Our customers are mobile welders and small repair shops who work out of vans and have no room for a fixed bench.
We want a folding welding table on wheels that one person can take to the job and set up alone.

1. Volume is 20,000 a year. Works cost is to be no more than 60 euros complete, tooling apart.
2. The work face is at least 680 x 450 mm. Ordinary screw clamps with bars up to 25 mm wide must reach work in its middle. The welding return clamp goes on the top, and work lying there must be in the circuit.
3. It carries 130 kg spread on the level top at any height, with the load's centre up to 100 mm off the middle, lengthways or across, and no lasting bend.
4. Work heights cover 800 to 900 mm, in steps of 60 mm at most.
5. The top locks level, at 30 degrees towards the welder, and upright.
6. With 50 kg centred on it, it takes a 150 N push along its length at the top without tipping or racking loose.
7. Standing, it takes at most 900 x 800 mm of floor. Folded, it fits a van bay of 1,200 x 900 x 240 mm.
8. Mass is at most 20 kg. Folded, it rolls behind one person pulling with up to 150 N. Standing, it must not roll.
9. Two sides have a raised edge to square work against, true to 1 degree. It takes a 100 N hand push and can be put below the work face.
10. All settings are made in gloves, without tools, with at most 120 N of hand force.
11. It meets sparks, spatter, damp and rough floors. A few hand tools need a place on it.

We have presses, brakes, lasers, saws, drilling and milling, welding cells and a powder line. Outside suppliers cover castings, forgings, turned and headed parts, extrusions, mouldings, springs, plating and fasteners.

## Design

**What the load asks**

130 kg is 1,275 N. With its centre 100 mm off lengthways, and supports at 275 mm either side of the middle, the nearer one takes 1,275 × 375/550 = 870 N. With the centre 100 mm off across the table, the top wants to turn with 1,275 × 0.1 = 128 Nm. These two cases size most of the table. The rest is a fight between 20 kg, 240 mm of folded thickness and 60 euros.

**A top that is light but stays flat**

A plain 6 mm plate at the smallest allowed size, 680 x 450 mm, already weighs 14.4 kg, which leaves under 6 kg for everything else. I fold the top from 1.9 mm sheet instead: 760 x 510 mm, about 6.6 kg with its rim, before the slots are cut. Three slots let clamps reach the middle, 28 mm clear for the 25 mm bars. The slot metal isn't wasted. It turns down as lips 16.5 mm deep, which together with a 24 mm rim make the sheet into a ribbed beam.

The section modulus is about 1,190 mm³. Even with the whole load on a line across the middle, 1,275 × 570/4 = 182 Nm gives 153 MPa. I use S355 for its margin and because clamps will try to dent it. The top is zinc plated, not painted, so that it conducts.

**Legs that fold and a top that tilts**

Crossed legs under the top are the familiar answer. If they stand 450 mm apart at 900 mm height, each is 1,006 mm long, and at 800 mm they spread to 610 mm. That fits the floor limit, but the top then rests on the ends of both pairs and can't tilt without a second frame. I choose two A-frames, each with a head that holds a sliding post, and carry the top on the posts by two M8 pivots. Height, tilt and folding then each have their own joint.

The legs lean 27 degrees, which puts the feet about 299 mm either side of the middle, outside the top's long edges. Each leg is a 28.6 x 20.6 x 1.9 mm tube on one hinge bolt. Its upper end is mitred and bears on a 3 mm stop plate on the head, so the weight holds it open and no stay is needed. On a slippery floor a leg carries 435 N at 269 mm from its hinge, or 117 Nm; over about 1,020 mm³ that is 115 MPa. The mitre's centre is 25 mm above the hinge, so the bolt sees up to 117/0.025 = 4.7 kN. Shared by two 1.9 mm cheeks, that is 155 MPa of bearing.

Disc springs squeeze each leg between nylon washers, so that a frame stays where it is put. Folded, both frames lean slightly to the rear, which tucks the wheels in.

**Holding height and angle by shape**

A clamp knob alone won't hold the height. About 3 Nm by hand presses with some 1.9 kN, and at a friction of 0.15 on two faces that holds 560 N, not 870 N. So a 6.35 mm pin passes through head and post, at only 870/(2 × 31.7) = 14 MPa in shear. Holes at 50 mm pitch give 780, 830, 880 and 930 mm. The post fills the 150 mm sleeve at every setting. The knob stays, to press the post against the sleeve's back wall. With the pins out, the posts would lift right out of the heads. So an M6 screw runs sideways through each post's foot, clear of the front leg, which folds against the foot's front. Its nut catches under the sleeve 5 mm above the highest setting.

The tilt goes the same way. I estimate 6 Nm on a lever and 3 kN of clamping. Friction on both faces of a plate at 56 mm radius then holds 3,000 × 0.15 × 2 × 0.056 = 50 Nm a side, 100 Nm in all, against 128 Nm. So the 4.76 mm quadrants have 15 mm notches along their arc slots. A 14.8 mm step on each lever stud enters a notch, and a cone ahead of it draws the notch into line. Four turns back withdraw the stud 5 mm and free the 4.4 mm step. There are notches at level, 30 and 90 degrees forward, and 30, 65 and 85 degrees back, the last two for folding. A lever lifts off its hexagon and resets in 60 degree steps, so it can be worked clear of the top.

The posts are 23.8 mm square tube with 1.9 mm walls. Each takes 64 Nm from the off-centre load; at the brace screw holes about 810 mm³ is left, so 80 MPa.

**Sway, rolling and squaring**

Two pressed lower braces tie the legs and a folded upper brace ties the posts. A rack with eight holes and a slot hangs on the rear legs for tools.

The 74 mm wheels sit on the front legs, 26 mm off the floor when the table stands. Leaning the folded table brings them down. A sprung rod handle in the front rim slides out 35 mm against welded stops.

The squaring edges are two steel angles on wing screws. They slide from 25 mm above the work face to 3 mm below it.

**Making it for the price**

The cost aim rules out castings and machined brackets. At 20,000 a year, dies pay for the sheet parts: blanked and pierced, folded where needed, and all but the top in mild steel. Legs, posts and sleeves are sawn from tube and drilled in jigs, with nuts welded to the posts and sleeves because a 1.9 mm wall won't hold a thread. Studs are cold headed, since their flanges and steps would waste bar in turning. Levers, knobs, wheels and feet are moulded. Pins and handle are bent rod. The plain-shanked hinge bolts are headed for us; the other bolts, nuts, washers, disc springs and shoulder screws are bought.

**Order of assembly**

1. Weld nuts, stop plates and cheeks to the sleeves, then powder coat.
2. Hinge the legs in the heads; add feet, braces, rack, forks and wheels.
3. Join the posts with the upper brace and hang the quadrants on their pivots.
4. Drop the posts in and put the stop screws through their feet; fit pins, knobs and levers.
5. Screw the rails under the plated top and fit the handle; bolt the rails to the quadrants and add the edges.

**Check against the brief**

1. Cost: not costed. Thin folded sheet and bought fasteners serve it, but the tubes for the legs, posts and sleeves are not common metric stock sizes. Before release their price, and that of all other parts, finishes and labour, must be added up against the 60 euros.
2. Work face: met, 760 x 510 mm, 28 mm slots, conducting top.
3. 130 kg: to be tested. Legs, posts and hinges see at most 155 MPa, in S235, and the table's own weight adds about a tenth. The top sees 153 MPa in S355. The M8 lever studs are less sure: if a notch takes all of the 64 Nm, 64/0.056 = 1.14 kN bends them on top of the clamping pull. The sprung pins asked for below have to be sized for that force.
4. Heights: met, 780 to 930 mm in 50 mm steps.
5. Angles: met, but upright needs the posts raised, since the top must clear the spread legs.
6. Push along the length: tipping is met, 68.3 kg × 9.81 × 0.275 = 184 Nm against 140 Nm at 930 mm. Racking is to be tested.
7. Space: met, 790 x 710 mm standing over the wing screws; about 1,060 x 790 x 210 mm folded, with the posts and edges down.
8. Mass: met at 18.3 kg. Standing, it rests on its four feet and can't roll: met. The handle's 120 mm bar sees 92 MPa at 150 N; the pull it really needs is to be tested.
9. Edges: dropping below the work face is met. The 100 N push bends the long edge to 72 MPa midway between its screws; local bending at the screws is to be tested, and so is squareness, which comes from the folded rims.
10. Hand force: to be tested; I expect about 100 N on a lever. Raising the top and posts, about 11.4 kg as drawn, takes 112 N before any friction in the sleeves. That is too close to 120 N, so the posts need lift springs.
11. Spatter and damp: plating and powder serve, life to be tested. Rough floors: not shown. The feet don't adjust and the wheels are small, so standing and rolling there must be tried, with levelling feet added if the table rocks and larger wheels if they catch. Tool places: met.

Some weak spots are left, and those that can hurt someone must change. The top overhangs the feet at its short ends, so about 18.3 × 9.81 × 275/105 = 470 N at the very end lifts the far feet. The frames must move apart until the feet's outer edges stand under the top's ends, with the rails' flanges turned inward to clear the rim; the top's longer span then has to be worked out again. The levers would then stand 39 mm outside those ends, where the short squaring edge swings past, so they have to go first. The knobs take out the posts' play only front to back; nearly 1 mm stays sideways, which can show as a couple of millimetres at the top, so the sleeves need close-fitting liners. With the pins out, loosening the knobs lets the top drop until the upper brace meets the sleeves, which can crush fingers; the lift springs must also slow that fall. Between notches the tilt holds by friction alone and must not be loaded. Nothing balances the top, so a hand must steady it. Sprung pins, both drawn with one hand at the end without a squaring edge, outside the top's swing, must take the place of the screwed levers, so that the top holds only in a notch and the other hand is free; whether they catch a top that is let go has to be tested. The hinges have no finger guards. They need covers where the legs close on the stop plates. The covers' sides would lie where the safety pins' hooks cross the head as they are drawn, so the hooks' shape and path have to be worked out with them.

The model that follows doesn't have these changes yet, and all of them hold up its release. With them in, the table has to be weighed again, racking tested without the levers' clamping, and the pull that draws both pins measured against the 120 N allowed.

design.py (build123d, millimetres) builds the pieces and their assembly, and ends with product, the parts list, where each made piece names the folder of its shop programs. Its other words: bodies: what moves as one, the first standing still; joins: how the copies of a body hold; joints: a tree, each at 0 in the pose drawn; after: joints that move first; holds_by: the pair that keeps a setting, or hand, or load; lifted: off the floor for this move; flexible: thin and springy; stops: copies that meet at the end of a range; springs: their two ends; order: each copy with the way it comes from, and how far; show: about six seconds of the product at work; comes_out: pulls right out; carries: the load of its use; yearly: how many are made in a year; spec: the ratings, loads, sizes and flows of such a product; turn: leaves its place by turning. Part 1 of 2:

FILE: design.py
"""Folding mobile welding table: a slotted top tilts on two posts, which slide in two folding A-frames."""
from math import asin, atan, cos, degrees, radians, sin, sqrt, tan

from build123d import *


INCH = 25.4
GAUGE_18, GAUGE_16, GAUGE_14, GAUGE_11, PLATE = 1.21, 1.52, 1.9, 3.04, 4.76
M6_HOLE, M8_HOLE, PIVOT_HOLE, LUG_HOLE = 6.6, 9, 8.2, 8.5
WASHER_T, LEG_SCREW_L = 1.6, 30
CORNER_R = 3
ON_BASE = (Align.CENTER, Align.CENTER, Align.MIN)
HANGING = (Align.CENTER, Align.CENTER, Align.MAX)

# Worktop
TOP_L, TOP_W, TOP_Z, TOP_T, RIM = 760, 510, 780, GAUGE_14, 24
TOP_BEND, RELIEF, SEAM = 1.5 * TOP_T, 6, 0.4  # inside radius and corner relief
RIM_HOLE_DROP = 13
SLOT_L, SLOT_W, SLOT_END_W, SLOT_YS = 552, 28, 38, (-150, 0, 150)
LIP_L, LIP_DROP = 500, 16.5  # the lips are as deep as the slot's metal gives
TOP_SCREW_X, TOP_SCREW_YS = 304, (-168, 0, 168)
SINK_D, DIMPLE_D, DIMPLE_H, DIMPLE_HOLE, RAIL_HOLE = 11.2, 11.4, 0.9, 6.6, 8.8  # an ISO 10642 M5 head is sunk in a dimple that nests in the rail
CLINCH_HOLE, CLINCH_SHANK = 8.75, 8.7

# Fences and wing screws
FENCE_T, FENCE_UP, FENCE_DOWN, FENCE_FLANGE = GAUGE_14, 38, 12, 19
FENCE_SLOT_W, FENCE_TRAVEL = 8, 28
LONG_FENCE_SCREWS, SHORT_FENCE_SCREWS = 550, 300
WING_STUD_L, WING_HEAD_D, WING_HEAD_L, WING_NECK_D, WING_NECK_AT, WING_NECK_L = 12, INCH * 7 / 16, 26, 9.5, 12, 2.5
WING_T, WING_W, WING_REACH, WING_EYE_D = GAUGE_11, 8, 42, 10
WING_SLOT_W, WING_SLOT_L, WING_HOLE, WING_PIN_D, WING_PIN_L = 3.3, 10.5, 3.2, 3, 10
WING_PIN_AT = WING_HEAD_L - WING_EYE_D / 2

# Handle
HANDLE_D, HANDLE_SPAN, HANDLE_BEND, HANDLE_HOLE = INCH * 5 / 16, 120, 10, 8.5
HANDLE_LEG, HANDLE_THREAD, HANDLE_TRAVEL = 71, 15, 35
HANDLE_EYE = HANDLE_BEND - HANDLE_D / 2
HANDLE_OUT = HANDLE_BEND - sqrt(HANDLE_EYE**2 - (HANDLE_BEND - HANDLE_HOLE / 2) ** 2)  # its bends rest in the holes
SPRING_D, SPRING_WIRE, SPRING_FITTED, SPRING_FREE, SPRING_COILS = 14.5, 1.2, 55, 62, 11
STOP_D, STOP_BORE, STOP_L, STOP_FLANGE_D, STOP_FLANGE_T = 11, HANDLE_HOLE, SPRING_FITTED - HANDLE_TRAVEL, 15, 1.5

# Posts, quadrants and rails
FRAME_X = 275
POST, POST_WALL, POST_FOOT_Z, POST_TOP_Z = INCH * 15 / 16, 1.9, 300, 720
POST_STOP_Z, NUT_FLANGE_D = 310, 14.2  # the nut of a screw through the post's foot catches under the sleeve
PIN_Z, PIN_HOLE, HEIGHT_STEP, HEIGHTS = 587, 7, 50, 4
PIVOT_Z = 703
QUADRANT_T, QUADRANT_R, ARC_R, ARC_W, NOTCH_D = PLATE, 72, 56, 8.5, 15
TILT_PARKED, TILT_STOWED = -65, -85  # the fence, raised or lowered, clears the spread legs at the first and the folded legs at the second
NOTCHES = [(-ARC_R * sin(radians(tilt)), -ARC_R * cos(radians(tilt))) for tilt in (TILT_STOWED, TILT_PARKED, -30, 0, 30, 90)]
QUADRANT_UP, QUADRANT_BOLT_Y, QUADRANT_BOLT_UP = 56, 55, 43
QUADRANT_X = FRAME_X + POST / 2
QUADRANT_FACE, RAIL_T = QUADRANT_X + QUADRANT_T, GAUGE_14
RAIL_X, RAIL_L, RAIL_FLANGE = QUADRANT_X - RAIL_T, 370, 30  # inside the quadrants, close to the lips' ends
RAIL_END_DROP, RAIL_WEB_DROP, RAIL_TAB_DROP, RAIL_TAB_L, RAIL_SHOULDER_L = 16, 28, 45, 140, 180
RAIL_Z = TOP_Z - TOP_T
STUD_Z = PIVOT_Z - ARC_R
UPPER_T, UPPER_H, UPPER_FLANGE, UPPER_PITCH, UPPER_END_GAP = GAUGE_16, 38, 16, 20, 1
UPPER_L = 2 * (QUADRANT_X - UPPER_END_GAP)  # its ends clear the quadrants

# Clamp levers and star knobs
LEVER_HUB_D, LEVER_TIP_D, LEVER_REACH, LEVER_BORE, LEVER_EDGE_R, LEVER_POSE = 25, 17, 73, 15, 3.5, 20
LEVER_BACK = ((-14, 37), (26, 53), (75, 56))
LEVER_BELLY = ((10, 27), (39, 43), (75, 46))
LEVER_PARTING = LEVER_BELLY[0][1]
LEVER_WALL = 2.8  # the hollow under the grip
LEVER_STUD_L, LEVER_SHANK_L, LEVER_HEX, LEVER_HEX_L, LEVER_PILOT_D, LEVER_HEAD_L = 38, 12, 16, 5.5, 15, 16
LEVER_PLAY, LEVER_LEDGE_Z, LEVER_LIFT, LEVER_RIB = 0.3, 19, 6, 2
GRIP_SCREW_D, GRIP_SCREW_L, GRIP_TAP_L, GRIP_DRILL_L = 8, 16, 13, 17  # shoulder screw ISO 7379
GRIP_SPRING_D, GRIP_SPRING_WIRE, GRIP_SPRING_FREE, GRIP_SPRING_COILS = 10.4, 0.8, 18, 4
GRIP_SPRING_FITTED = LEVER_HEAD_L + GRIP_SCREW_L - LEVER_LEDGE_Z
STEP_D, STEP_L, STEP_LEAD, STEP_FLANGE_D, STEP_FLANGE_T = NOTCH_D - 0.2, 4.4, 1.6, 22, 3
LEVER_ON_STUD = STEP_L + STEP_FLANGE_T
KNOB_Z, KNOB_D, KNOB_H, KNOB_SKIRT, KNOB_HUB_D, KNOB_LOBES, KNOB_LOBE_R, KNOB_DIP = 608, 48, 25, 11, 17, 6, 4, 1
KNOB_WALL, KNOB_RIB, KNOB_STUD_L, KNOB_HEAD_D, KNOB_HEAD_L = 2.5, 1.3, 14, 12, 22.5
WELD_NUT_AF, WELD_NUT_H, WELD_NUT_PILOT, WELD_NUT_PILOT_L = 14, 6.5, 10.5, 0.9  # DIN 929 M8
DRAFT = 1

# Leg heads and safety pins
SLEEVE, SLEEVE_WALL, SLEEVE_FOOT_Z, SLEEVE_TOP_Z = INCH * 9 / 8, 1.9, 472, 622  # as wide as the legs, so that the cheeks need no joggle
HINGE_Y, HINGE_Z, SPLAY = 30, 528, 27
SIN, COS, TAN = sin(radians(SPLAY)), cos(radians(SPLAY)), tan(radians(SPLAY))
CHEEK_T, CHEEK_EDGE, CHEEK_DROP, CHEEK_APEX_R, CHEEK_FOOT_R, CHEEK_PLUG_UP = GAUGE_14, 13, 15, 11, 8, 20
FRICTION_T, DISC_T, DISC_H = 0.8, 0.9, 1  # a disc spring keeps each leg pressed between two nylon washers
CHEEK_PAD_D, CHEEK_PAD_H = 12, 1  # a pad at the plug weld makes room for these washers and the powder coat
HEAD_HALF = SLEEVE / 2 + CHEEK_PAD_H + CHEEK_T
HINGE_BOLT_L, HINGE_SHANK_L, BOLT_HEX, BOLT_HEAD_H = 50, 35.5, 13, 5.3  # plain through both cheeks
SEAT_T, SEAT_W, SEAT_UP, SEAT_DOWN = GAUGE_11, 30, 51, 3  # plates on the sleeve, on which the legs' mitres bear
TOE_DOWN, TOE_L, TOE_BEND = 42, 10, 30  # the rear plate's toe stops the folded leg
SEAT_Y = SLEEVE / 2 + SEAT_T
PIN_D, PIN_BEND, PIN_TIP, PIN_ARM, PIN_HOOK = INCH / 4, 9.5, 33, 68, 26
PIN_ELBOW = HEAD_HALF + PIN_BEND
PIN_SAG = (PIN_HOLE - PIN_D) / 2  # the post rests on the pin, and the pin on the head
PIN_REST = SPLAY + degrees(asin((CHEEK_EDGE + PIN_D / 2 + HINGE_Y * COS - (PIN_Z - HINGE_Z) * SIN) / PIN_ARM))
PIN_FREE, PIN_POSES = 53, (PIN_REST, 66)

# Legs; stations are measured down the leg from its hinge
LEG_W, LEG_D, LEG_WALL, LEG_TIP = INCH * 9 / 8, INCH * 13 / 16, 1.9, 47
FOOT_D, FOOT_RIM, FOOT_CROWN, FOOT_FLOOR, FOOT_WALL, FOOT_MOUTH, FOOT_GRIP = 75, 2, 4.4, 4, 3, 556, 0.6
FOOT_PIP_AT, FOOT_PIP_D, FOOT_PIP_H = 568, 6, 1.2  # they catch in a hole of the leg
LEG_L = (HINGE_Z - FOOT_FLOOR) / COS
BRACE_T, BRACE_AT, BRACE_H, BRACE_FLANGE, BRACE_LIP, BRACE_PITCH = GAUGE_18, 418, 90, 20, 9, 68
PANEL_L, PANEL_H, PANEL_RISE = 474, 42, 2
RACK_T, RACK_AT, RACK_Z, RACK_FRONT_Y, RACK_HOLES_Y, RACK_BELOW = GAUGE_16, 124, 437, 52, 71, 11
RACK_HOLES, RACK_SLOT = ((53, 15), (93, 15), (133, 20), (173, 20)), (40, 15)
BETWEEN_LEGS, OVER_LEGS = 2 * FRAME_X - LEG_W - 2, 2 * FRAME_X + LEG_W
FORK_T, FORK_W, FORK_FROM, FORK_TO, FORK_HEEL, FORK_NOSE_R = GAUGE_14, 32, 469, 549, 10, 15
FORK_SCREWS = (484, 534)
AXLE_AT, AXLE_OUT = 553, 62
AXLE_D, AXLE_WALL, AXLE_L = INCH * 7 / 16, 1.4, FORK_W - 2 * FORK_T
WHEEL_D, WHEEL_W, WHEEL_WALL, WHEEL_WEB, WHEEL_RING_D, WHEEL_RING_W, WHEEL_HUB_D, WHEEL_HUB_W, WHEEL_BORE = 74, 21, 3.5, 2.5, 42, 14, 17.5, 27, AXLE_D + 0.3


def centred(pitch):
    return (-pitch / 2, pitch / 2)


BRACE_SCREWS = [BRACE_AT + d for d in centred(BRACE_PITCH)]
FRONT_LEG_HOLES, REAR_LEG_HOLES = [*BRACE_SCREWS, *FORK_SCREWS], [RACK_AT, *BRACE_SCREWS]
HEIGHT_HOLES = [PIN_Z - PIN_SAG - i * HEIGHT_STEP for i in range(HEIGHTS)]
HALF_TURN = Rot(0, 0, 180)
FRONT = Pos(0, -HINGE_Y, HINGE_Z) * Rot(-SPLAY, 0, 0)  # on the hinge line: z up the legs, -y outward
REAR = HALF_TURN * FRONT


def folded(t, *points, inside=None):
    """Section of a sheet along its middle line; the inside radii are one thickness unless given."""
    with BuildSketch() as section:
        with BuildLine():
            FilletPolyline(*points, radius=(inside or t) + t / 2)
        trace(line_width=t)
    return section.sketch


def box_section(w, h, wall):
    with BuildSketch() as section:
        RectangleRounded(w, h, 1.5 * wall)
        RectangleRounded(w - 2 * wall, h - 2 * wall, 0.5 * wall, mode=Mode.SUBTRACT)
    return section.sketch


def make_worktop():
    t = TOP_T
    with BuildPart() as top:
        Box(TOP_L, TOP_W, RIM, align=HANGING)
        fillet(top.edges().group_by(Axis.Z)[-1], TOP_BEND + t)
        offset(amount=-t, openings=top.faces().sort_by(Axis.Z)[0])
        with GridLocations(TOP_L, TOP_W, 2, 2):
            Box(2 * RELIEF, 2 * RELIEF, 2 * RELIEF, mode=Mode.SUBTRACT)
        with GridLocations(TOP_L - 2 * t - SEAM, TOP_W, 2, 2):
            Box(SEAM, 2 * RELIEF, 2 * RIM, mode=Mode.SUBTRACT)
        # Clamp slots, with a lip turned down along each side
        with BuildSketch():
            with Locations([(0, y) for y in SLOT_YS]):
                SlotOverall(SLOT_L, SLOT_END_W)
                Rectangle(LIP_L, SLOT_END_W, mode=Mode.SUBTRACT)
                Rectangle(LIP_L, SLOT_W + 6 * t)
        extrude(amount=-t, mode=Mode.SUBTRACT)
        with BuildSketch(Plane.YZ):
            for s in (-1, 1):
                with Locations([(y + s * (SLOT_W + t) / 2, 0) for y in SLOT_YS]):
                    add(folded(t, (s * 3 * t, -t / 2), (0, -t / 2), (0, -LIP_DROP), inside=TOP_BEND))
        extrude(amount=LIP_L / 2, both=True)
        with Locations([(x, y) for x in centred(2 * TOP_SCREW_X) for y in TOP_SCREW_YS]):
            for z, mode in ((-t, Mode.ADD), (0, Mode.SUBTRACT)):
                with Locations((0, 0, z)):
                    Cone(DIMPLE_D / 2 - DIMPLE_H, DIMPLE_D / 2, DIMPLE_H, align=HANGING, mode=mode)
            CounterSinkHole(DIMPLE_HOLE / 2, SINK_D / 2, counter_sink_angle=90)
        for plane, pitch, d in (
            (Plane.XZ.offset(TOP_W / 2), HANDLE_SPAN, HANDLE_HOLE),
            (Plane.XZ.offset(-TOP_W / 2), LONG_FENCE_SCREWS, CLINCH_HOLE),
            (Plane.YZ.offset(TOP_L / 2), SHORT_FENCE_SCREWS, CLINCH_HOLE),
        ):
            with Locations(plane), Locations([(u, -RIM_HOLE_DROP) for u in centred(pitch)]):
                Hole(d / 2, t)
    return top.part


def fence(length, pitch):
    """Origin on the face that lies against the rim, level with the wing screws; the flange points to -y."""
    t, low = FENCE_T, FENCE_T / 2 - FENCE_DOWN
    with BuildPart() as bar:
        with BuildSketch(Plane.YZ):
            add(folded(t, (-t / 2, FENCE_UP), (-t / 2, low), (-FENCE_FLANGE, low)))
        extrude(amount=length / 2, both=True)
        fillet(bar.edges().filter_by(Axis.Y).group_by(Axis.Z)[-1] + bar.edges().filter_by(Axis.Z).group_by(Axis.Y)[0], CORNER_R)
        with BuildSketch(Plane.XZ):
            with Locations([(x, FENCE_TRAVEL / 2) for x in centred(pitch)]):
                SlotOverall(FENCE_TRAVEL + 6, FENCE_SLOT_W, rotation=90)  # its ends stop at the M6 stud
        extrude(amount=t, mode=Mode.SUBTRACT)
    return bar.part


def make_long_fence():
    return fence(TOP_L, LONG_FENCE_SCREWS)


def make_short_fence():
    return fence(TOP_W, SHORT_FENCE_SCREWS)


def make_rail():
    t = RAIL_T
    side = [(RAIL_L / 2, 0), (RAIL_L / 2, -RAIL_END_DROP), (RAIL_SHOULDER_L / 2, -RAIL_WEB_DROP), (RAIL_TAB_L / 2, -RAIL_TAB_DROP)]
    with BuildPart() as rail:
        with BuildSketch(Plane.XZ):
            add(folded(t, (RAIL_FLANGE, -t / 2), (t / 2, -t / 2), (t / 2, -RAIL_TAB_DROP)))
        extrude(amount=RAIL_L / 2, both=True)
        fillet(rail.edges().filter_by(Axis.Z).group_by(Axis.X)[-1], CORNER_R)
        with BuildSketch(Plane.YZ) as web:
            Polygon(*[(-y, z) for y, z in side], *side[::-1], align=None)
            fillet(web.vertices().filter_by(lambda v: v.Y < -t), CORNER_R)
            with Locations([(y, PIVOT_Z + QUADRANT_BOLT_UP - RAIL_Z) for y in centred(2 * QUADRANT_BOLT_Y)]):
                Circle(M8_HOLE / 2, mode=Mode.SUBTRACT)
        extrude(amount=RAIL_FLANGE, mode=Mode.INTERSECT)
        with Locations([(TOP_SCREW_X - RAIL_X, y) for y in TOP_SCREW_YS]):
            CounterSinkHole(RAIL_HOLE / 2, DIMPLE_D / 2, counter_sink_angle=90)
    return rail.part


def make_quadrant():
    with BuildPart() as plate:
        with BuildSketch() as face:
            with BuildLine():
                Polyline((QUADRANT_R, 0), (QUADRANT_R, QUADRANT_UP), (-QUADRANT_R, QUADRANT_UP), (-QUADRANT_R, 0))
                CenterArc((0, 0), QUADRANT_R, 180, 180)
            make_face()
            fillet(face.vertices().group_by(Axis.Y)[-1], CORNER_R)
            SlotArc(Edge.make_circle(ARC_R, start_angle=180, end_angle=360), ARC_W, mode=Mode.SUBTRACT)
            with Locations(NOTCHES):
                Circle(NOTCH_D / 2, mode=Mode.SUBTRACT)
            Circle(PIVOT_HOLE / 2, mode=Mode.SUBTRACT)
            with Locations([(y, QUADRANT_BOLT_UP) for y in centred(2 * QUADRANT_BOLT_Y)]):
                Circle(M8_HOLE / 2, mode=Mode.SUBTRACT)
        extrude(amount=QUADRANT_T)
    return plate.part


def make_post():
    """Heights are those above the floor at the lowest setting; the quadrant lies on +x."""
    with BuildPart() as post:
        with BuildSketch(Plane.XY.offset(POST_FOOT_Z)):
            add(box_section(POST, POST, POST_WALL))
        extrude(amount=POST_TOP_Z - POST_FOOT_Z)
        for d, heights in ((PIN_HOLE, HEIGHT_HOLES), (PIVOT_HOLE, [STUD_Z, PIVOT_Z]), (M6_HOLE, [POST_STOP_Z])):
            with Locations(Plane.YZ), Locations([(0, z) for z in heights]):
                Hole(d / 2)
        with Locations(Plane.YZ.offset(-POST / 2)), Locations((0, STUD_Z)):
            Hole(WELD_NUT_PILOT / 2, POST_WALL)
        with Locations(Plane.XZ), Locations([(0, STUD_Z + d) for d in centred(UPPER_PITCH)]):
            Hole(M6_HOLE / 2)
    return post.part


def make_sleeve():
    with BuildPart() as sleeve:
        with BuildSketch(Plane.XY.offset(SLEEVE_FOOT_Z)):
            add(box_section(SLEEVE, SLEEVE, SLEEVE_WALL))
        extrude(amount=SLEEVE_TOP_Z - SLEEVE_FOOT_Z)
        with Locations(Plane.YZ), Locations((0, PIN_Z + PIN_SAG)):
            Hole(PIN_HOLE / 2)
        with Locations(Plane.XZ.offset(SLEEVE / 2)), Locations((0, KNOB_Z)):
            Hole(WELD_NUT_PILOT / 2, SLEEVE_WALL)
    return sleeve.part


def make_cheek():
    """Origin midway between the hinges; its sides run parallel to the spread legs."""
    half = HINGE_Y + CHEEK_EDGE / COS
    with BuildPart() as cheek:
        with BuildSketch() as face:
            Polygon((-half - CHEEK_DROP * TAN, -CHEEK_DROP), (half + CHEEK_DROP * TAN, -CHEEK_DROP), (0, half / TAN), align=None)
            fillet(face.vertices().group_by(Axis.Y)[-1], CHEEK_APEX_R)
            fillet(face.vertices().group_by(Axis.Y)[0], CHEEK_FOOT_R)
            with GridLocations(2 * HINGE_Y, 0, 2, 1):
                Circle(LUG_HOLE / 2, mode=Mode.SUBTRACT)
        extrude(amount=CHEEK_T)
        for z, mode in ((0, Mode.ADD), (CHEEK_T, Mode.SUBTRACT)):
            with Locations((0, CHEEK_PLUG_UP, z)):
                Cone(CHEEK_PAD_D / 2, CHEEK_PAD_D / 2 + CHEEK_PAD_H, CHEEK_PAD_H, align=HANGING, mode=mode)
        with Locations((0, PIN_Z + PIN_SAG - HINGE_Z), (0, CHEEK_PLUG_UP)):
            Hole(PIN_HOLE / 2)
    return cheek.part


def make_front_stop():
    """Origin on the sleeve's face, level with the hinge."""
    with BuildPart() as plate:
        with BuildSketch(Plane.XZ):
            with Locations((0, (SEAT_UP - SEAT_DOWN) / 2)):
                RectangleRounded(SEAT_W, SEAT_UP + SEAT_DOWN, CORNER_R)
        extrude(amount=SEAT_T)
    return plate.part


def toe_point(out):
    """(y, z) on the end of the rear stop plate's toe, so far outside its middle line."""
    point = Vector(SEAT_T / 2, -TOE_DOWN) + Vector(out, -TOE_L).rotate(Axis.Z, TOE_BEND)
    return point.X, point.Y


def make_rear_stop():
    with BuildPart() as plate:
        with BuildSketch(Plane.YZ):
            add(folded(SEAT_T, (SEAT_T / 2, SEAT_UP), (SEAT_T / 2, -TOE_DOWN), toe_point(0)))
        extrude(amount=SEAT_W / 2, both=True)
    return plate.part


def leg(stations):
    """Origin on the hinge. The upper mitre bears on its stop plate with all four walls; the lower one is level with the floor."""
    to_leg = FRONT.inverse()
    with BuildPart() as tube:
        with BuildSketch(Plane.XY.offset(LEG_TIP)):
            add(box_section(LEG_W, LEG_D, LEG_WALL))
        extrude(amount=-LEG_TIP - LEG_L - LEG_D)
        split(bisect_by=Plane(to_leg * Plane.XY.offset(FOOT_FLOOR).location))
        split(bisect_by=Plane(to_leg * Plane.XZ.offset(SEAT_Y).location))
        with Locations(Plane.YZ):
            Hole(PIVOT_HOLE / 2)
            with Locations((0, -FOOT_PIP_AT)):
                Hole(M6_HOLE / 2)
        with Locations(Plane.XZ), Locations([(0, -s) for s in stations]):
            Hole(M6_HOLE / 2)
    return tube.part


def make_front_leg():
    return leg(FRONT_LEG_HOLES)


def make_rear_leg():
    return leg(REAR_LEG_HOLES)


def brace_line(bend):
    """Middle line of a lower brace's section: flange, web, lip."""
    t = BRACE_T
    low, high = (t - BRACE_H) / 2, BRACE_H / 2 - 2 * t + 1.5 * t * tan(radians(bend / 2))
    tip = Vector(-t / 2, high) + Vector(0, BRACE_FLANGE).rotate(Axis.Z, -bend)
    return [(tip.X, tip.Y), (-t / 2, high), (-t / 2, low), (BRACE_LIP - t / 2, low)]


def brace_panel(face):
    """The pressed panel, standing out from a face of the web."""
    with BuildPart() as panel:
        with BuildSketch(Plane.XZ.offset(face)):
            RectangleRounded(PANEL_L + 2 * PANEL_RISE, PANEL_H + 2 * PANEL_RISE, CORNER_R + PANEL_RISE)
        extrude(amount=PANEL_RISE, taper=45)
    return panel.part


def lower_brace(bend):
    """Origin in the middle of the face that lies on the legs; flange and lip point to +y, between them."""
    t = BRACE_T
    with BuildPart() as brace:
        with BuildSketch(Plane.YZ):
            add(folded(t, *brace_line(bend)))
        extrude(amount=BETWEEN_LEGS / 2, both=True)
        with BuildSketch(Plane.XZ):
            RectangleRounded(OVER_LEGS, BRACE_H - 5 * t, CORNER_R)
            with GridLocations(2 * FRAME_X, BRACE_PITCH, 2, 2):
                Circle(M6_HOLE / 2, mode=Mode.SUBTRACT)
        extrude(amount=t)
        add(brace_panel(t))
        add(brace_panel(0), mode=Mode.SUBTRACT)
    return brace.part


def make_front_brace():
    return lower_brace(90 - SPLAY)  # its flange lies level


def make_rear_brace():
    return lower_brace(90)


def make_upper_brace():
    t, edge = UPPER_T, (UPPER_H - UPPER_T) / 2
    with BuildPart() as brace:
        with BuildSketch(Plane.YZ):
            add(folded(t, (UPPER_FLANGE - t, edge), (-t / 2, edge), (-t / 2, -UPPER_H / 2)))
        extrude(amount=BETWEEN_LEGS / 2, both=True)
        with BuildSketch(Plane.XZ):
            with Locations((0, -t)):
                RectangleRounded(UPPER_L, UPPER_H - 2 * t, t)
            with GridLocations(2 * FRAME_X, UPPER_PITCH, 2, 2):
                Circle(M6_HOLE / 2, mode=Mode.SUBTRACT)
        extrude(amount=t)
    return brace.part


def rear_leg_point(station, out):
    """(y, z) of a point so far down a rear leg and so far outside its axis."""
    return HINGE_Y + station * SIN + out * COS, HINGE_Z - station * COS + out * SIN


RACK_BEND_AT = (HINGE_Z + (LEG_D + RACK_T) / 2 * SIN - RACK_Z + RACK_T / 2) / COS


def make_rack():
    """Drawn in place: a level shelf whose back lies on the rear legs."""
    t, out = RACK_T, (LEG_D + RACK_T) / 2
    back = Plane(REAR * Pos(0, -LEG_D / 2, -RACK_AT) * Plane.XZ.location)
    with BuildPart() as rack:
        with BuildSketch(Plane.YZ):
            add(folded(t, (RACK_FRONT_Y, RACK_Z - t / 2), rear_leg_point(RACK_BEND_AT, out), rear_leg_point(RACK_AT + RACK_BELOW, out)))
        extrude(amount=BETWEEN_LEGS / 2, both=True)
        fillet(rack.edges().filter_by(Axis.Z).group_by(Axis.Y)[0], CORNER_R)
        with BuildSketch(back):
            RectangleRounded(OVER_LEGS, 2 * RACK_BELOW, CORNER_R)
            with GridLocations(2 * FRAME_X, 0, 2, 1):
                Circle(M6_HOLE / 2, mode=Mode.SUBTRACT)
        extrude(amount=t)
        with BuildSketch(Plane((0, RACK_HOLES_Y, RACK_Z))):
            SlotOverall(*RACK_SLOT)
            for x, d in RACK_HOLES:
                with GridLocations(2 * x, 0, 2, 1):
                    Circle(d / 2)
        extrude(amount=-t, mode=Mode.SUBTRACT)
    return rack.part


def fork_side():
    """Corners of a fork's side: x out from the leg's face, y up from the axle. The middle one is rounded about the axle."""
    axle, lines = Vector(AXLE_OUT - LEG_D / 2, 0), []
    top, bottom = AXLE_AT - FORK_FROM, AXLE_AT - FORK_TO
    for y, hand in ((bottom, -1), (top, 1)):
        way = axle - Vector(FORK_HEEL, y)
        lines.append(Axis((FORK_HEEL, y), way.rotate(Axis.Z, hand * degrees(asin(FORK_NOSE_R / way.length)))))
    nose = lines[0].intersect(lines[1])
    return [(0, bottom), (FORK_HEEL, bottom), (nose.X, nose.Y), (FORK_HEEL, top), (0, top)]


def make_fork():
    """Origin on the leg's face at the axle's station; the sides point to -y."""
    t, half, reach = FORK_T, (FORK_W - FORK_T) / 2, AXLE_OUT + FORK_NOSE_R
    with BuildPart() as fork:
        with BuildSketch():
            add(folded(t, (-half, -reach), (-half, -t / 2), (half, -t / 2), (half, -reach)))
        extrude(amount=AXLE_AT - FORK_FROM, both=True)
        with BuildSketch(Plane.YZ.rotated((0, 0, 180))) as side:
            Polygon(*fork_side(), align=None)
            fillet(side.vertices().filter_by(lambda v: v.X > 0).sort_by(Axis.X)[-1], FORK_NOSE_R)
            with Locations((AXLE_OUT - LEG_D / 2, 0)):
                Circle(LUG_HOLE / 2, mode=Mode.SUBTRACT)
        extrude(amount=FORK_W, both=True, mode=Mode.INTERSECT)
        with Locations(Plane.XZ), Locations([(0, AXLE_AT - s) for s in FORK_SCREWS]):
            Hole(M6_HOLE / 2)
    return fork.part


def make_wheel():
    """Tread, ring and hub stand on a central web and lean in from the parting."""
    slope = tan(radians(DRAFT))
    with BuildPart() as wheel:
        with BuildSketch(Plane.XZ) as half:
            for outer, wall, width in ((WHEEL_D, WHEEL_WALL, WHEEL_W), (WHEEL_RING_D, 2, WHEEL_RING_W)):
                lean = width / 2 * slope
                Polygon((outer / 2 - wall, 0), (outer / 2, 0), (outer / 2 - lean, width / 2), (outer / 2 - wall + lean, width / 2), align=None)
            fillet(half.vertices().group_by(Axis.Y)[-1].sort_by(Axis.X)[-1], 1.5)
            Polygon((0, 0), (WHEEL_HUB_D / 2, 0), ((WHEEL_HUB_D - WHEEL_HUB_W * slope) / 2, WHEEL_HUB_W / 2), (0, WHEEL_HUB_W / 2), align=None)
            Rectangle(WHEEL_D / 2 - 1, WHEEL_WEB / 2, align=Align.MIN)
            fillet(half.vertices().filter_by_position(Axis.Y, 1, WHEEL_WEB), 0.8)
            Polygon((0, 0), (WHEEL_BORE / 2, 0), ((WHEEL_BORE + WHEEL_HUB_W * slope / 2) / 2, WHEEL_HUB_W / 2), (0, WHEEL_HUB_W / 2), align=None, mode=Mode.SUBTRACT)
            mirror(about=Plane.XZ)
        revolve()
    return wheel.part


FOOT_SOLE = Plane((0, 0, -FOOT_FLOOR / COS)).rotated((SPLAY, 0, 0))


def make_foot():
    """Origin in the middle of the leg's end, z up the leg."""
    r, mouth = FOOT_D / 2, Plane.XY.offset(LEG_L - FOOT_MOUTH)
    with BuildPart() as foot:
        with BuildSketch(mouth):
            RectangleRounded(LEG_W + 2 * FOOT_WALL, LEG_D + 2 * FOOT_WALL, LEG_WALL + FOOT_WALL)
        extrude(amount=-2 * (LEG_L - FOOT_MOUTH), taper=-DRAFT / 2)
        split(bisect_by=FOOT_SOLE)
        with BuildSketch(FOOT_SOLE):
            Circle(r)
        extrude(amount=FOOT_RIM / COS, dir=(0, 0, 1))
        with Locations(Pos(0, 0, FOOT_RIM / COS) * FOOT_SOLE.location):
            Cone(r, r / 2, FOOT_CROWN - FOOT_RIM, align=ON_BASE)
        with BuildSketch(mouth):
            RectangleRounded(LEG_W - FOOT_GRIP, LEG_D - FOOT_GRIP, 1.5 * LEG_WALL)
        socket = extrude(amount=-2 * (LEG_L - FOOT_MOUTH), mode=Mode.PRIVATE)
        add(split(socket, FOOT_SOLE.offset(FOOT_FLOOR), mode=Mode.PRIVATE), mode=Mode.SUBTRACT)
        with Locations([seat(x, 0, LEG_L - FOOT_PIP_AT, (-x, 0, 0)) for x in centred(LEG_W - FOOT_GRIP)]):
            Cone(FOOT_PIP_D / 2, FOOT_PIP_D / 2 - FOOT_PIP_H, FOOT_PIP_H, align=ON_BASE)
    return foot.part


def under(arc, drop=0):
    """All that lies below a side line of the lever."""
    points = [(x, z - drop) for x, z in arc]
    with BuildPart() as room:
        with BuildSketch(Plane.XZ):
            with BuildLine():
                ThreePointArc(*points)
                Polyline(points[0], (points[0][0], 0), (points[-1][0], 0), points[-1])
            make_face()
        extrude(amount=LEVER_HUB_D, both=True)
    return room.part


def lever_form(wall=0):
    """The lever seen along its stud, raised with draft up to its curved back; with a wall, the room inside."""
    hub, tip = LEVER_HUB_D / 2 - wall, LEVER_TIP_D / 2 - wall
    tip_x = LEVER_REACH - LEVER_TIP_D / 2
    turn = degrees(asin((hub - tip) / tip_x))
    with BuildPart() as form:
        with BuildSketch(Plane.XY.offset(LEVER_PARTING)):
            with BuildLine():
                heel = CenterArc((0, 0), hub, 90 - turn, 180 + 2 * turn)
                toe = CenterArc((tip_x, 0), tip, turn - 90, 180 - 2 * turn)
                Line(heel @ 1, toe @ 0)
                Line(toe @ 1, heel @ 0)
            make_face()
        extrude(amount=LEVER_BACK[-1][1], taper=DRAFT)
        add(under(LEVER_BACK, wall), mode=Mode.INTERSECT)
        fillet(form.faces().filter_by(GeomType.CYLINDER).sort_by(Axis.Z)[-1].edges(), LEVER_EDGE_R - wall)
    return form.part


def lever_bore():
    """The recess for screw and spring; four ribs in it meet the screw's head at the end of the lift."""
    ledge = Plane.XY.offset(LEVER_LEDGE_Z)
    with BuildPart() as bore:
        with BuildSketch(ledge):
            Circle(LEVER_BORE / 2)
        extrude(amount=LEVER_BACK[-1][1], taper=-DRAFT / 2)
        with BuildSketch(ledge):
            with PolarLocations(GRIP_SPRING_D / 2 + LEVER_PLAY, 4, 45):
                Rectangle(2 * LEVER_RIB, LEVER_RIB, align=(Align.MIN, Align.CENTER))
        extrude(amount=GRIP_SPRING_FITTED - LEVER_LIFT, taper=DRAFT, mode=Mode.SUBTRACT)
    return bore.part


def lever_socket():
    """The room for the stud's hexagon and pilot, and for the screw through the ledge."""
    with BuildPart() as socket:
        with BuildSketch():
            RegularPolygon((LEVER_HEX + LEVER_PLAY) / 2, 6, major_radius=False)
        extrude(amount=LEVER_HEX_L + LEVER_PLAY, taper=DRAFT / 2)
        for d, depth in ((LEVER_PILOT_D, LEVER_HEAD_L + LEVER_PLAY), (GRIP_SCREW_D, LEVER_LEDGE_Z)):
            with BuildSketch():
                Circle(d / 2 + LEVER_PLAY)
            extrude(amount=depth, taper=DRAFT / 2)
    return socket.part


def lever_hub(height):
    """Its draft opens away from the quadrant, to the full diameter at the parting."""
    with BuildPart() as hub:
        radii = [LEVER_HUB_D / 2 + (z - LEVER_PARTING) * tan(radians(DRAFT)) for z in (0, height)]
        Cone(*radii, height, rotation=(0, 0, 180), align=ON_BASE)
    return hub.part


def make_lever():
    """Origin on the hub's face, z away from the quadrant, the grip toward +x. Pulled off the stud's hexagon, it swings free."""
    with BuildPart() as lever:
        add(lever_form())
        add([lever_form(LEVER_WALL) - lever_hub(LEVER_REACH), under(LEVER_BELLY) - lever_hub(LEVER_REACH)], mode=Mode.SUBTRACT)
        add(lever_hub(LEVER_PARTING))
        add([lever_socket(), lever_bore()], mode=Mode.SUBTRACT)
    return lever.part


def knob_form(wall=0):
    """The six-lobed head; with a wall, the room inside."""
    with BuildPart() as form:
        with BuildSketch(Plane.XY.offset(KNOB_H - KNOB_SKIRT)) as star:
            with BuildLine():
                tips = [Vector(KNOB_D / 2 - wall / cos(radians(180 / KNOB_LOBES)), 0).rotate(Axis.Z, 360 / KNOB_LOBES * i) for i in range(KNOB_LOBES + 1)]
                for a, b in zip(tips, tips[1:]):
                    SagittaArc(a, b, KNOB_DIP)
            make_face()
            fillet(star.vertices(), KNOB_LOBE_R - wall)
        extrude(amount=KNOB_SKIRT - wall, taper=DRAFT)
        fillet(form.faces().sort_by(Axis.Z)[-1].edges(), 1 if wall else 1.5)
    return form.part


def knob_hub():
    """The hub, and a rib from it to each lobe."""
    under_face = Plane.XY.offset(KNOB_H - KNOB_WALL / 2)
    with BuildPart() as hub:
        with BuildSketch(under_face):
            Circle(KNOB_HUB_D / 2)
        extrude(amount=KNOB_WALL / 2 - KNOB_H, taper=DRAFT)
        for i in range(KNOB_LOBES // 2):  # ribs
            with BuildSketch(under_face):
                Rectangle(KNOB_D - 2 * KNOB_WALL, KNOB_RIB, rotation=360 / KNOB_LOBES * i)
            extrude(amount=1.5 * KNOB_WALL - KNOB_SKIRT, taper=DRAFT)
    return hub.part


def make_knob():
    """Origin on the hub's face."""
    with BuildPart() as knob:
        add(knob_form())
        add(knob_form(KNOB_WALL), mode=Mode.SUBTRACT)
        add(knob_hub())
        Cylinder(KNOB_HEAD_D / 2, KNOB_HEAD_L, align=ON_BASE, mode=Mode.SUBTRACT)
    return knob.part


def make_wing():
    """Origin on its pin. It flips over the end of the stud, so that it never has to stand above the work face."""
    with BuildPart() as wing:
        with BuildSketch() as face:
            Rectangle(WING_REACH, WING_W, align=(Align.MIN, Align.CENTER))
            fillet(face.vertices().group_by(Axis.X)[-1], WING_W / 4)
            Circle(WING_EYE_D / 2)
            Circle(WING_HOLE / 2, mode=Mode.SUBTRACT)
        extrude(amount=WING_T / 2, both=True)
    return wing.part


def stud(d, length, *steps):
    """The thread points to -z from the shoulder; the steps (diameter, length) rise from it."""
    with BuildPart() as pin:
        Cylinder(d / 2, length, align=HANGING)
        chamfer(pin.edges().sort_by(Axis.Z)[0], 0.6)
        for step_d, step_l in steps:
            with Locations(pin.faces().sort_by(Axis.Z)[-1]):
                Cylinder(step_d / 2, step_l, align=ON_BASE)
    return pin.part


def make_lever_stud():
    """The cone draws a notch into line, the step sits in it and the flange bears on the quadrant; unscrewed, it draws the step out."""
    with BuildPart() as pin:
        add(stud(8, LEVER_STUD_L))
        Cone(4, STEP_D / 2, STEP_LEAD, align=ON_BASE)
        for d, length in ((STEP_D, STEP_L - STEP_LEAD), (STEP_FLANGE_D, STEP_FLANGE_T), (LEVER_PILOT_D, LEVER_HEAD_L)):
            with Locations(pin.faces().sort_by(Axis.Z)[-1]):
                Cylinder(d / 2, length, align=ON_BASE)
        with BuildSketch(Plane.XY.offset(LEVER_ON_STUD)):
            RegularPolygon(LEVER_HEX / 2, 6, major_radius=False)
        extrude(amount=LEVER_HEX_L)
        with Locations((0, 0, LEVER_ON_STUD + LEVER_HEAD_L)):
            CounterBoreHole(2.5, 3, GRIP_TAP_L, GRIP_DRILL_L - 1.5)  # tapped M6
            with Locations((0, 0, -GRIP_DRILL_L)):
                Cone(0, 2.5, 1.5, align=ON_BASE, mode=Mode.SUBTRACT)
    return pin.part


def make_knob_stud():
    return stud(8, KNOB_STUD_L, (KNOB_HEAD_D, KNOB_HEAD_L))


def make_wing_stud():
    with BuildPart() as pin:
        add(stud(6, WING_STUD_L, (WING_HEAD_D, WING_NECK_AT), (WING_NECK_D, WING_NECK_L), (WING_HEAD_D, WING_HEAD_L - WING_NECK_AT - WING_NECK_L)))
        with Locations((0, 0, WING_HEAD_L)):
            Box(2 * WING_HEAD_D, WING_SLOT_W, WING_SLOT_L, align=HANGING, mode=Mode.SUBTRACT)
        with Locations(Plane.XZ), Locations((0, WING_PIN_AT)):
            Hole(WING_PIN_D / 2)
    return pin.part


def bent_rod(d, radius, *points):
    with BuildPart() as rod:
        with BuildLine() as path:
            FilletPolyline(*points, radius=radius)
        with BuildSketch(Plane(points[0], z_dir=Vector(points[1]) - Vector(points[0]))):
            Circle(d / 2)
        sweep(path=path.line)
        chamfer(rod.faces().filter_by(GeomType.PLANE).edges(), 0.6)
    return rod.part


PIN_PATH = [(-PIN_TIP, 0, 0), (PIN_ELBOW, 0, 0), (PIN_ELBOW, 0, -PIN_ARM), (-PIN_ELBOW, 0, -PIN_ARM), (-PIN_ELBOW, 0, PIN_HOOK - PIN_ARM)]
HANDLE_PATH = [(x, y, 0) for x, ys in zip(centred(HANDLE_SPAN), ((HANDLE_LEG, -HANDLE_OUT), (-HANDLE_OUT, HANDLE_LEG))) for y in ys]


def make_safety_pin():
    return bent_rod(PIN_D, PIN_BEND, *PIN_PATH)


def make_handle():
    return bent_rod(HANDLE_D, HANDLE_BEND, *HANDLE_PATH)


def ring(outer, bore, height):
    with BuildPart() as tube:
        Cylinder(outer / 2, height, align=ON_BASE)
        Hole(bore / 2)
    return tube.part


def make_axle():
    """The wheel runs on this tube, and its bolt clamps it between the fork's sides."""
    return ring(AXLE_D, AXLE_D - 2 * AXLE_WALL, AXLE_L)


def make_grip_spring():
    return ring(GRIP_SPRING_D, GRIP_SPRING_D - 2 * GRIP_SPRING_WIRE, GRIP_SPRING_FITTED)


def make_handle_spring():
    return ring(SPRING_D, SPRING_D - 2 * SPRING_WIRE, SPRING_FITTED)


def make_handle_stop():
    """Its flange is welded to the rim; its sleeve guides the handle's leg, and takes the pull before the coils shut."""
    with BuildPart() as bush:
        Cylinder(STOP_D / 2, STOP_L, align=ON_BASE)
        Cylinder(STOP_FLANGE_D / 2, STOP_FLANGE_T, align=HANGING)
        Hole(STOP_BORE / 2)
    return bush.part


def make_hinge_bolt():
    return make_hex_bolt(HINGE_BOLT_L)


# Standard parts
def hexagon(across, height):
    with BuildPart() as prism:
        with BuildSketch():
            RegularPolygon(across / 2, 6, major_radius=False)
        extrude(amount=height)
        with BuildSketch(Plane.XZ):
            Polygon((0, 0), (across / 2, 0), (across * 0.6, across * 0.07), (across * 0.6, height - across * 0.07), (across / 2, height), (0, height), align=None)
        revolve(mode=Mode.INTERSECT)
    return prism.part


def make_hex_bolt(length):
    with BuildPart() as bolt:
        add([hexagon(BOLT_HEX, BOLT_HEAD_H), stud(8, length)])
    return bolt.part


def make_grip_screw():
    with BuildPart() as screw:
        with Locations((0, 0, -2.6)):
            add(stud(6, 8.4, (4.6, 2.6), (GRIP_SCREW_D, GRIP_SCREW_L), (13, 5.5)))
        with BuildSketch(screw.faces().sort_by(Axis.Z)[-1]):
            RegularPolygon(2, 6, major_radius=False)
        extrude(amount=-3.3, mode=Mode.SUBTRACT)
    return screw.part


def make_wing_pin():
    with BuildPart() as pin:
        Cylinder(WING_PIN_D / 2, WING_PIN_L)
        chamfer(pin.edges().filter_by(GeomType.CIRCLE), 0.3)
        Hole(WING_PIN_D / 2 - 0.6)
        Box(0.4, WING_PIN_D, WING_PIN_L, align=(Align.CENTER, Align.MAX, Align.CENTER), mode=Mode.SUBTRACT)
    return pin.part


def make_disc_spring():
    """DIN 2093 A 16, as pressed."""
    with BuildPart() as disc:
        with BuildSketch(Plane.XZ):
            Polygon((8, 0), (8, DISC_T), (4.1, DISC_H), (4.1, DISC_H - DISC_T), align=None)
        revolve()
    return disc.part


def make_locknut(d, across, height, collar):
    with BuildPart() as nut:
        add(hexagon(across, height))
        with Locations((0, 0, height)):
            Cone(across * 0.47, across * 0.4, collar, align=ON_BASE)
        Hole(d / 2)
    return nut.part


def make_flange_nut(d, across, flange, rim):
    """DIN 6923; the locking teeth under its flange are left plain"""
    with BuildPart() as nut:
        add(hexagon(across, d))
        Cylinder(flange / 2, rim, align=ON_BASE)
        with Locations((0, 0, rim)):
            Cone(flange / 2, across / 2, 0.9, align=ON_BASE)
        Hole(d / 2)
    return nut.part


def make_pan_screw():
    with BuildPart() as screw:
        Cylinder(6, 4.6, align=ON_BASE)
        fillet(screw.edges().sort_by(Axis.Z)[-1], 2.7)
        with BuildSketch(Plane.XY.offset(4.6)):
            Rectangle(6, 1.2)
            Rectangle(1.2, 6)
        extrude(amount=-2.5, mode=Mode.SUBTRACT)
        add(stud(6, LEG_SCREW_L))
    return screw.part


def make_button_screw(length):
    with BuildPart() as screw:
        with BuildSketch(Plane.XZ):
            with BuildLine():
                Polyline((2.4, 3.3), (0, 3.3), (0, 0), (5.25, 0), (5.25, 0.5))
                RadiusArc((2.4, 3.3), (5.25, 0.5), 5.6)
            make_face()
        revolve()
        with BuildSketch(Plane.XY.offset(3.3)):
            RegularPolygon(2, 6, major_radius=False)
        extrude(amount=-2, mode=Mode.SUBTRACT)
        add(stud(6, length))
    return screw.part


def make_countersunk_screw():
    with BuildPart() as screw:
        add(stud(5, 12))
        Cone(2.5, SINK_D / 2, SINK_D / 2 - 2.5, align=HANGING)
        with BuildSketch():
            RegularPolygon(1.5, 6, major_radius=False)
        extrude(amount=-1.9, mode=Mode.SUBTRACT)
    return screw.part


def piloted_nut(body, d, pilot, pilot_l):
    with BuildPart() as nut:
        add(body)
        Cylinder(pilot / 2, pilot_l, align=HANGING)
        Hole(d / 2)
    return nut.part


def seat(x, y, z, way):
    """A place on a face, with z pointing out of it."""
    return Location(Plane((x, y, z), z_dir=way))


def behind(place, grip):
    return place * Pos(0, 0, -grip) * Rot(180, 0, 0)


def copies(piece, first, last=None):
    return [f"{piece}-{i}" for i in range(first, (last or first) + 1)]


X, Y, Z = Vector(1, 0, 0), Vector(0, 1, 0), Vector(0, 0, 1)
SIDES = (Location(), HALF_TURN)  # right, left
FRAMES = (FRAME_X, -FRAME_X)
RIM_Z = TOP_Z - RIM_HOLE_DROP
ON_WASHER = Pos(0, 0, WASHER_T)
WHEELS = [FRONT * seat(x, -AXLE_OUT, -AXLE_AT, X) for x in FRAMES]
LEVERS = [s * Pos(QUADRANT_FACE - STEP_L, 0, STUD_Z) * Rot(a, 0, 0) * Rot(0, 90, 0) for s, a in zip(SIDES, (LEVER_POSE, -LEVER_POSE))]
GRIPS = [p * Pos(0, 0, LEVER_ON_STUD) for p in LEVERS]
GRIP_SPRINGS = [p * Pos(0, 0, LEVER_LEDGE_Z) for p in GRIPS]
KNOBS = [Pos(x, -POST / 2 - KNOB_STUD_L, KNOB_Z) * Rot(90, 0, 0) for x in FRAMES]
PINS = [s * Pos(FRAME_X, 0, PIN_Z) * Rot(-a, 0, 0) for s, a in zip(SIDES, PIN_POSES)]
WINGS = [Pos(TOP_L / 2 + FENCE_T, y, RIM_Z) * Rot(0, 90, 0) for y in centred(SHORT_FENCE_SCREWS)]
WINGS += [Pos(x, TOP_W / 2 + FENCE_T, RIM_Z) * Rot(-90, 0, 0) * Rot(0, 0, 90) for x in centred(LONG_FENCE_SCREWS)]
WING_PINS = [p * Pos(0, 0, WASHER_T + WING_PIN_AT) * Rot(-90, 0, 0) for p in WINGS]
SPRINGS = [seat(x, TOP_T + STOP_FLANGE_T - TOP_W / 2, RIM_Z, Y) for x in centred(HANDLE_SPAN)]

if __name__ == "__main__":
    # Screwed joints: the seat under the head, and the grip
    def on_legs(frame, t, stations):
        return [(frame * seat(x, -LEG_D / 2 - t, -s, -Y), LEG_D + t) for x in FRAMES for s in stations]

    brace_screws = on_legs(FRONT, BRACE_T, BRACE_SCREWS) + on_legs(REAR, BRACE_T, BRACE_SCREWS) + on_legs(REAR, RACK_T, [RACK_AT])
    fork_screws = on_legs(FRONT, FORK_T, FORK_SCREWS)
    post_screws = [(seat(x, -POST / 2 - UPPER_T, STUD_Z + d, -Y), POST + UPPER_T) for x in FRAMES for d in centred(UPPER_PITCH)]
    post_stops = [(s * seat(QUADRANT_X, 0, POST_STOP_Z, X), POST) for s in SIDES]
    hinges = [(s * seat(FRAME_X + HEAD_HALF, y, HINGE_Z, X), 2 * HEAD_HALF) for s in SIDES for y in centred(2 * HINGE_Y)]
    pivots = [(s * seat(QUADRANT_FACE, 0, PIVOT_Z, X), QUADRANT_T + POST) for s in SIDES]
    tabs = [(s * seat(QUADRANT_FACE, y, PIVOT_Z + QUADRANT_BOLT_UP, X), RAIL_T + QUADRANT_T) for s in SIDES for y in centred(2 * QUADRANT_BOLT_Y)]
    axles = [(p * Pos(0, 0, FORK_W / 2), FORK_W) for p in WHEELS]
    top_screws = [(s * Pos(TOP_SCREW_X, y, TOP_Z), TOP_T + RAIL_T) for s in SIDES for y in TOP_SCREW_YS]
    m5_nuts = [behind(*joint) for joint in top_screws]
    m6_nuts = [behind(*joint) for joint in brace_screws + fork_screws + post_screws + post_stops]
    m8_nuts = [behind(*joint) for joint in hinges + pivots + axles + tabs] + [p * Pos(0, 0, SPRING_FITTED) for p in SPRINGS]
    weld_nuts = [seat(x, -SLEEVE / 2, KNOB_Z, -Y) for x in FRAMES] + [s * seat(FRAME_X - POST / 2, 0, STUD_Z, -X) for s in SIDES]

    sleeve, cheek, front_leg, rear_leg, foot = make_sleeve(), make_cheek(), make_front_leg(), make_rear_leg(), make_foot()
    fork, wheel, post, quadrant, rail = make_fork(), make_wheel(), make_post(), make_quadrant(), make_rail()
    lever, lever_stud, knob, knob_stud = make_lever(), make_lever_stud(), make_knob(), make_knob_stud()
    wing, wing_stud, safety_pin, spring, stop = make_wing(), make_wing_stud(), make_safety_pin(), make_handle_spring(), make_handle_stop()
    pan_screw, fork_screw, button_screw, countersunk_screw = make_pan_screw(), make_button_screw(LEG_SCREW_L), make_button_screw(35), make_countersunk_screw()
    front_stop, rear_stop, axle, grip_spring, grip_screw = make_front_stop(), make_rear_stop(), make_axle(), make_grip_spring(), make_grip_screw()
    hinge_bolt, bolt_45, bolt_20, wing_pin, disc_spring = make_hinge_bolt(), make_hex_bolt(45), make_hex_bolt(20), make_wing_pin(), make_disc_spring()
    nut_5, nut_6, nut_8 = make_flange_nut(5, 8, 11.8, 1), make_flange_nut(6, 10, NUT_FLANGE_D, 1.1), make_locknut(8, 13, 6.8, 2.4)
    friction_washer, washer_6, washer_8 = ring(16, 8.4, FRICTION_T), ring(12, 6.4, WASHER_T), ring(16, 8.4, WASHER_T)
    weld_nut = piloted_nut(hexagon(WELD_NUT_AF, WELD_NUT_H), 8, WELD_NUT_PILOT, WELD_NUT_PILOT_L)
    clinch_nut = piloted_nut(ring(11, 6, 4), 6, CLINCH_SHANK, 0.9)

    assembly = Compound(children=[
        *[Pos(x, 0, 0) * sleeve for x in FRAMES],  # Sleeve
        *[Pos(x, -SLEEVE / 2, HINGE_Z) * front_stop for x in FRAMES],  # Front stop plate
        *[Pos(x, SLEEVE / 2, HINGE_Z) * rear_stop for x in FRAMES],  # Rear stop plate
        *[Pos(x, 0, HINGE_Z) * s * Plane.YZ.offset(HEAD_HALF - CHEEK_T).location * cheek for x in FRAMES for s in SIDES],  # Cheek
        *[p * weld_nut for p in weld_nuts],  # Weld nut
        *[FRONT * Pos(x, 0, 0) * front_leg for x in FRAMES],  # Front leg
        *[REAR * Pos(x, 0, 0) * rear_leg for x in FRAMES],  # Rear leg
        *[frame * Pos(x, 0, -LEG_L) * foot for frame in (FRONT, REAR) for x in FRAMES],  # Foot
        FRONT * Pos(0, -LEG_D / 2, -BRACE_AT) * make_front_brace(),  # Front brace-1
        REAR * Pos(0, -LEG_D / 2, -BRACE_AT) * make_rear_brace(),  # Rear brace-1
        Location() * make_rack(),  # Tool rack-1
        *[FRONT * Pos(x, -LEG_D / 2, -AXLE_AT) * fork for x in FRAMES],  # Wheel fork
        *[p * wheel for p in WHEELS],  # Wheel
        *[p * Pos(0, 0, -AXLE_L / 2) * axle for p in WHEELS],  # Axle tube
        *[s * Pos(FRAME_X, 0, 0) * post for s in SIDES],  # Post
        Pos(0, -POST / 2, STUD_Z) * make_upper_brace(),  # Upper brace-1
        *[p * safety_pin for p in PINS],  # Safety pin
        *[p * knob_stud for p in KNOBS],  # Knob stud
        *[p * knob for p in KNOBS],  # Star knob
        *[Pos(x, 0, PIVOT_Z) * Plane.YZ.location * quadrant for x in (QUADRANT_X, -QUADRANT_FACE)],  # Quadrant
        *[p * lever_stud for p in LEVERS],  # Lever stud
        *[p * lever for p in GRIPS],  # Clamp lever
        *[p * grip_spring for p in GRIP_SPRINGS],  # Grip spring
        *[p * Pos(0, 0, LEVER_HEAD_L) * grip_screw for p in GRIPS],  # Grip screw
        *[s * Pos(RAIL_X, 0, RAIL_Z) * rail for s in SIDES],  # Rail
        Pos(0, 0, TOP_Z) * make_worktop(),  # Worktop-1
        *[behind(p, FENCE_T + TOP_T) * clinch_nut for p in WINGS],  # Clinch nut
        Pos(TOP_L / 2, 0, RIM_Z) * Rot(0, 0, 90) * make_short_fence(),  # Short fence-1
        Pos(0, TOP_W / 2, RIM_Z) * HALF_TURN * make_long_fence(),  # Long fence-1
        *[p * ON_WASHER * wing_stud for p in WINGS],  # Wing stud
        *[p * wing for p in WING_PINS],  # Wing
        *[p * wing_pin for p in WING_PINS],  # Wing pin
        Pos(0, -TOP_W / 2, RIM_Z) * make_handle(),  # Handle-1
        *[p * spring for p in SPRINGS],  # Handle spring
        *[p * stop for p in SPRINGS],  # Handle stop
        *[p * pan_screw for p, _ in brace_screws],  # Pan screw
        *[p * fork_screw for p, _ in fork_screws],  # Fork screw
        *[p * button_screw for p, _ in post_screws + post_stops],  # Button screw
        *[p * countersunk_screw for p, _ in top_screws],  # Countersunk screw
        *[p * ON_WASHER * hinge_bolt for p, _ in hinges],  # Hinge bolt
        *[p * bolt_45 for p in [p * ON_WASHER for p, _ in pivots] + [p for p, _ in axles]],  # Pivot bolt
        *[p * bolt_20 for p, _ in tabs],  # Quadrant bolt
        *[p * Pos(0, 0, -CHEEK_T - CHEEK_PAD_H) * friction_washer for p in [p for p, _ in hinges] + m8_nuts[:4]],  # Friction washer
        *[p * washer_6 for p in WINGS],  # Washer M6
        *[p * washer_8 for p in m8_nuts + [p for p, _ in hinges + pivots]],  # Washer M8
        *[p * ON_WASHER * disc_spring for p in m8_nuts[:4]],  # Disc spring
        *[p * nut_5 for p in m5_nuts],  # Nut M5
        *[p * nut_6 for p in m6_nuts],  # Nut M6
        *[p * ON_WASHER * nut_8 for p in [p * Pos(0, 0, DISC_H) for p in m8_nuts[:4]] + m8_nuts[4:]],  # Nut M8
    ])


def made(folder, material, finish):
    return {"folder": folder, "material": material, "finish": finish}


def put(names, way, travel):
    return {"put": names, "from": way, "travel": travel}


NUTS = {5: ("Nut M5",), 6: ("Nut M6",), 8: ("Washer M8", "Nut M8")}


def nuts(size, first, last=None):
    return [copy for piece in NUTS[size] for copy in copies(piece, first, last)]


def screwed(screws, way, size, first):
    """Screws go in from one side, then their washers and nuts from the other."""
    return [put(screws, way, 55), *[put(copies(piece, first, first + len(screws) - 1), -way, 30) for piece in NUTS[size]]]


def built_aside(first, steps, way, travel=45):
    """A group that is built on its first copy, then put in as one."""
    name = f"{first} unit"
    return [{"group": name, "steps": [{"put": [first]}, *steps]}, put([f"@{name}"], way, travel)]


def screw_joint(name, on, place, pitch, turns, holds_by):
    return {"name": name, "type": "screw", "on": on, "moves": name, "at": place.position, "axis": Plane(place).z_dir,
            "pitch": pitch, "range": [0, 360 * turns], "comes_out": True, "holds_by": holds_by}


def wing_lean(out):
    """Degrees past square at which a wing meets an edge that lies so far out from the stud's axis, level with the slot's floor."""
    edge = Vector(out, WING_SLOT_L - WING_EYE_D / 2)
    return degrees(atan(edge.Y / edge.X) - asin(WING_W / 2 / edge.length))
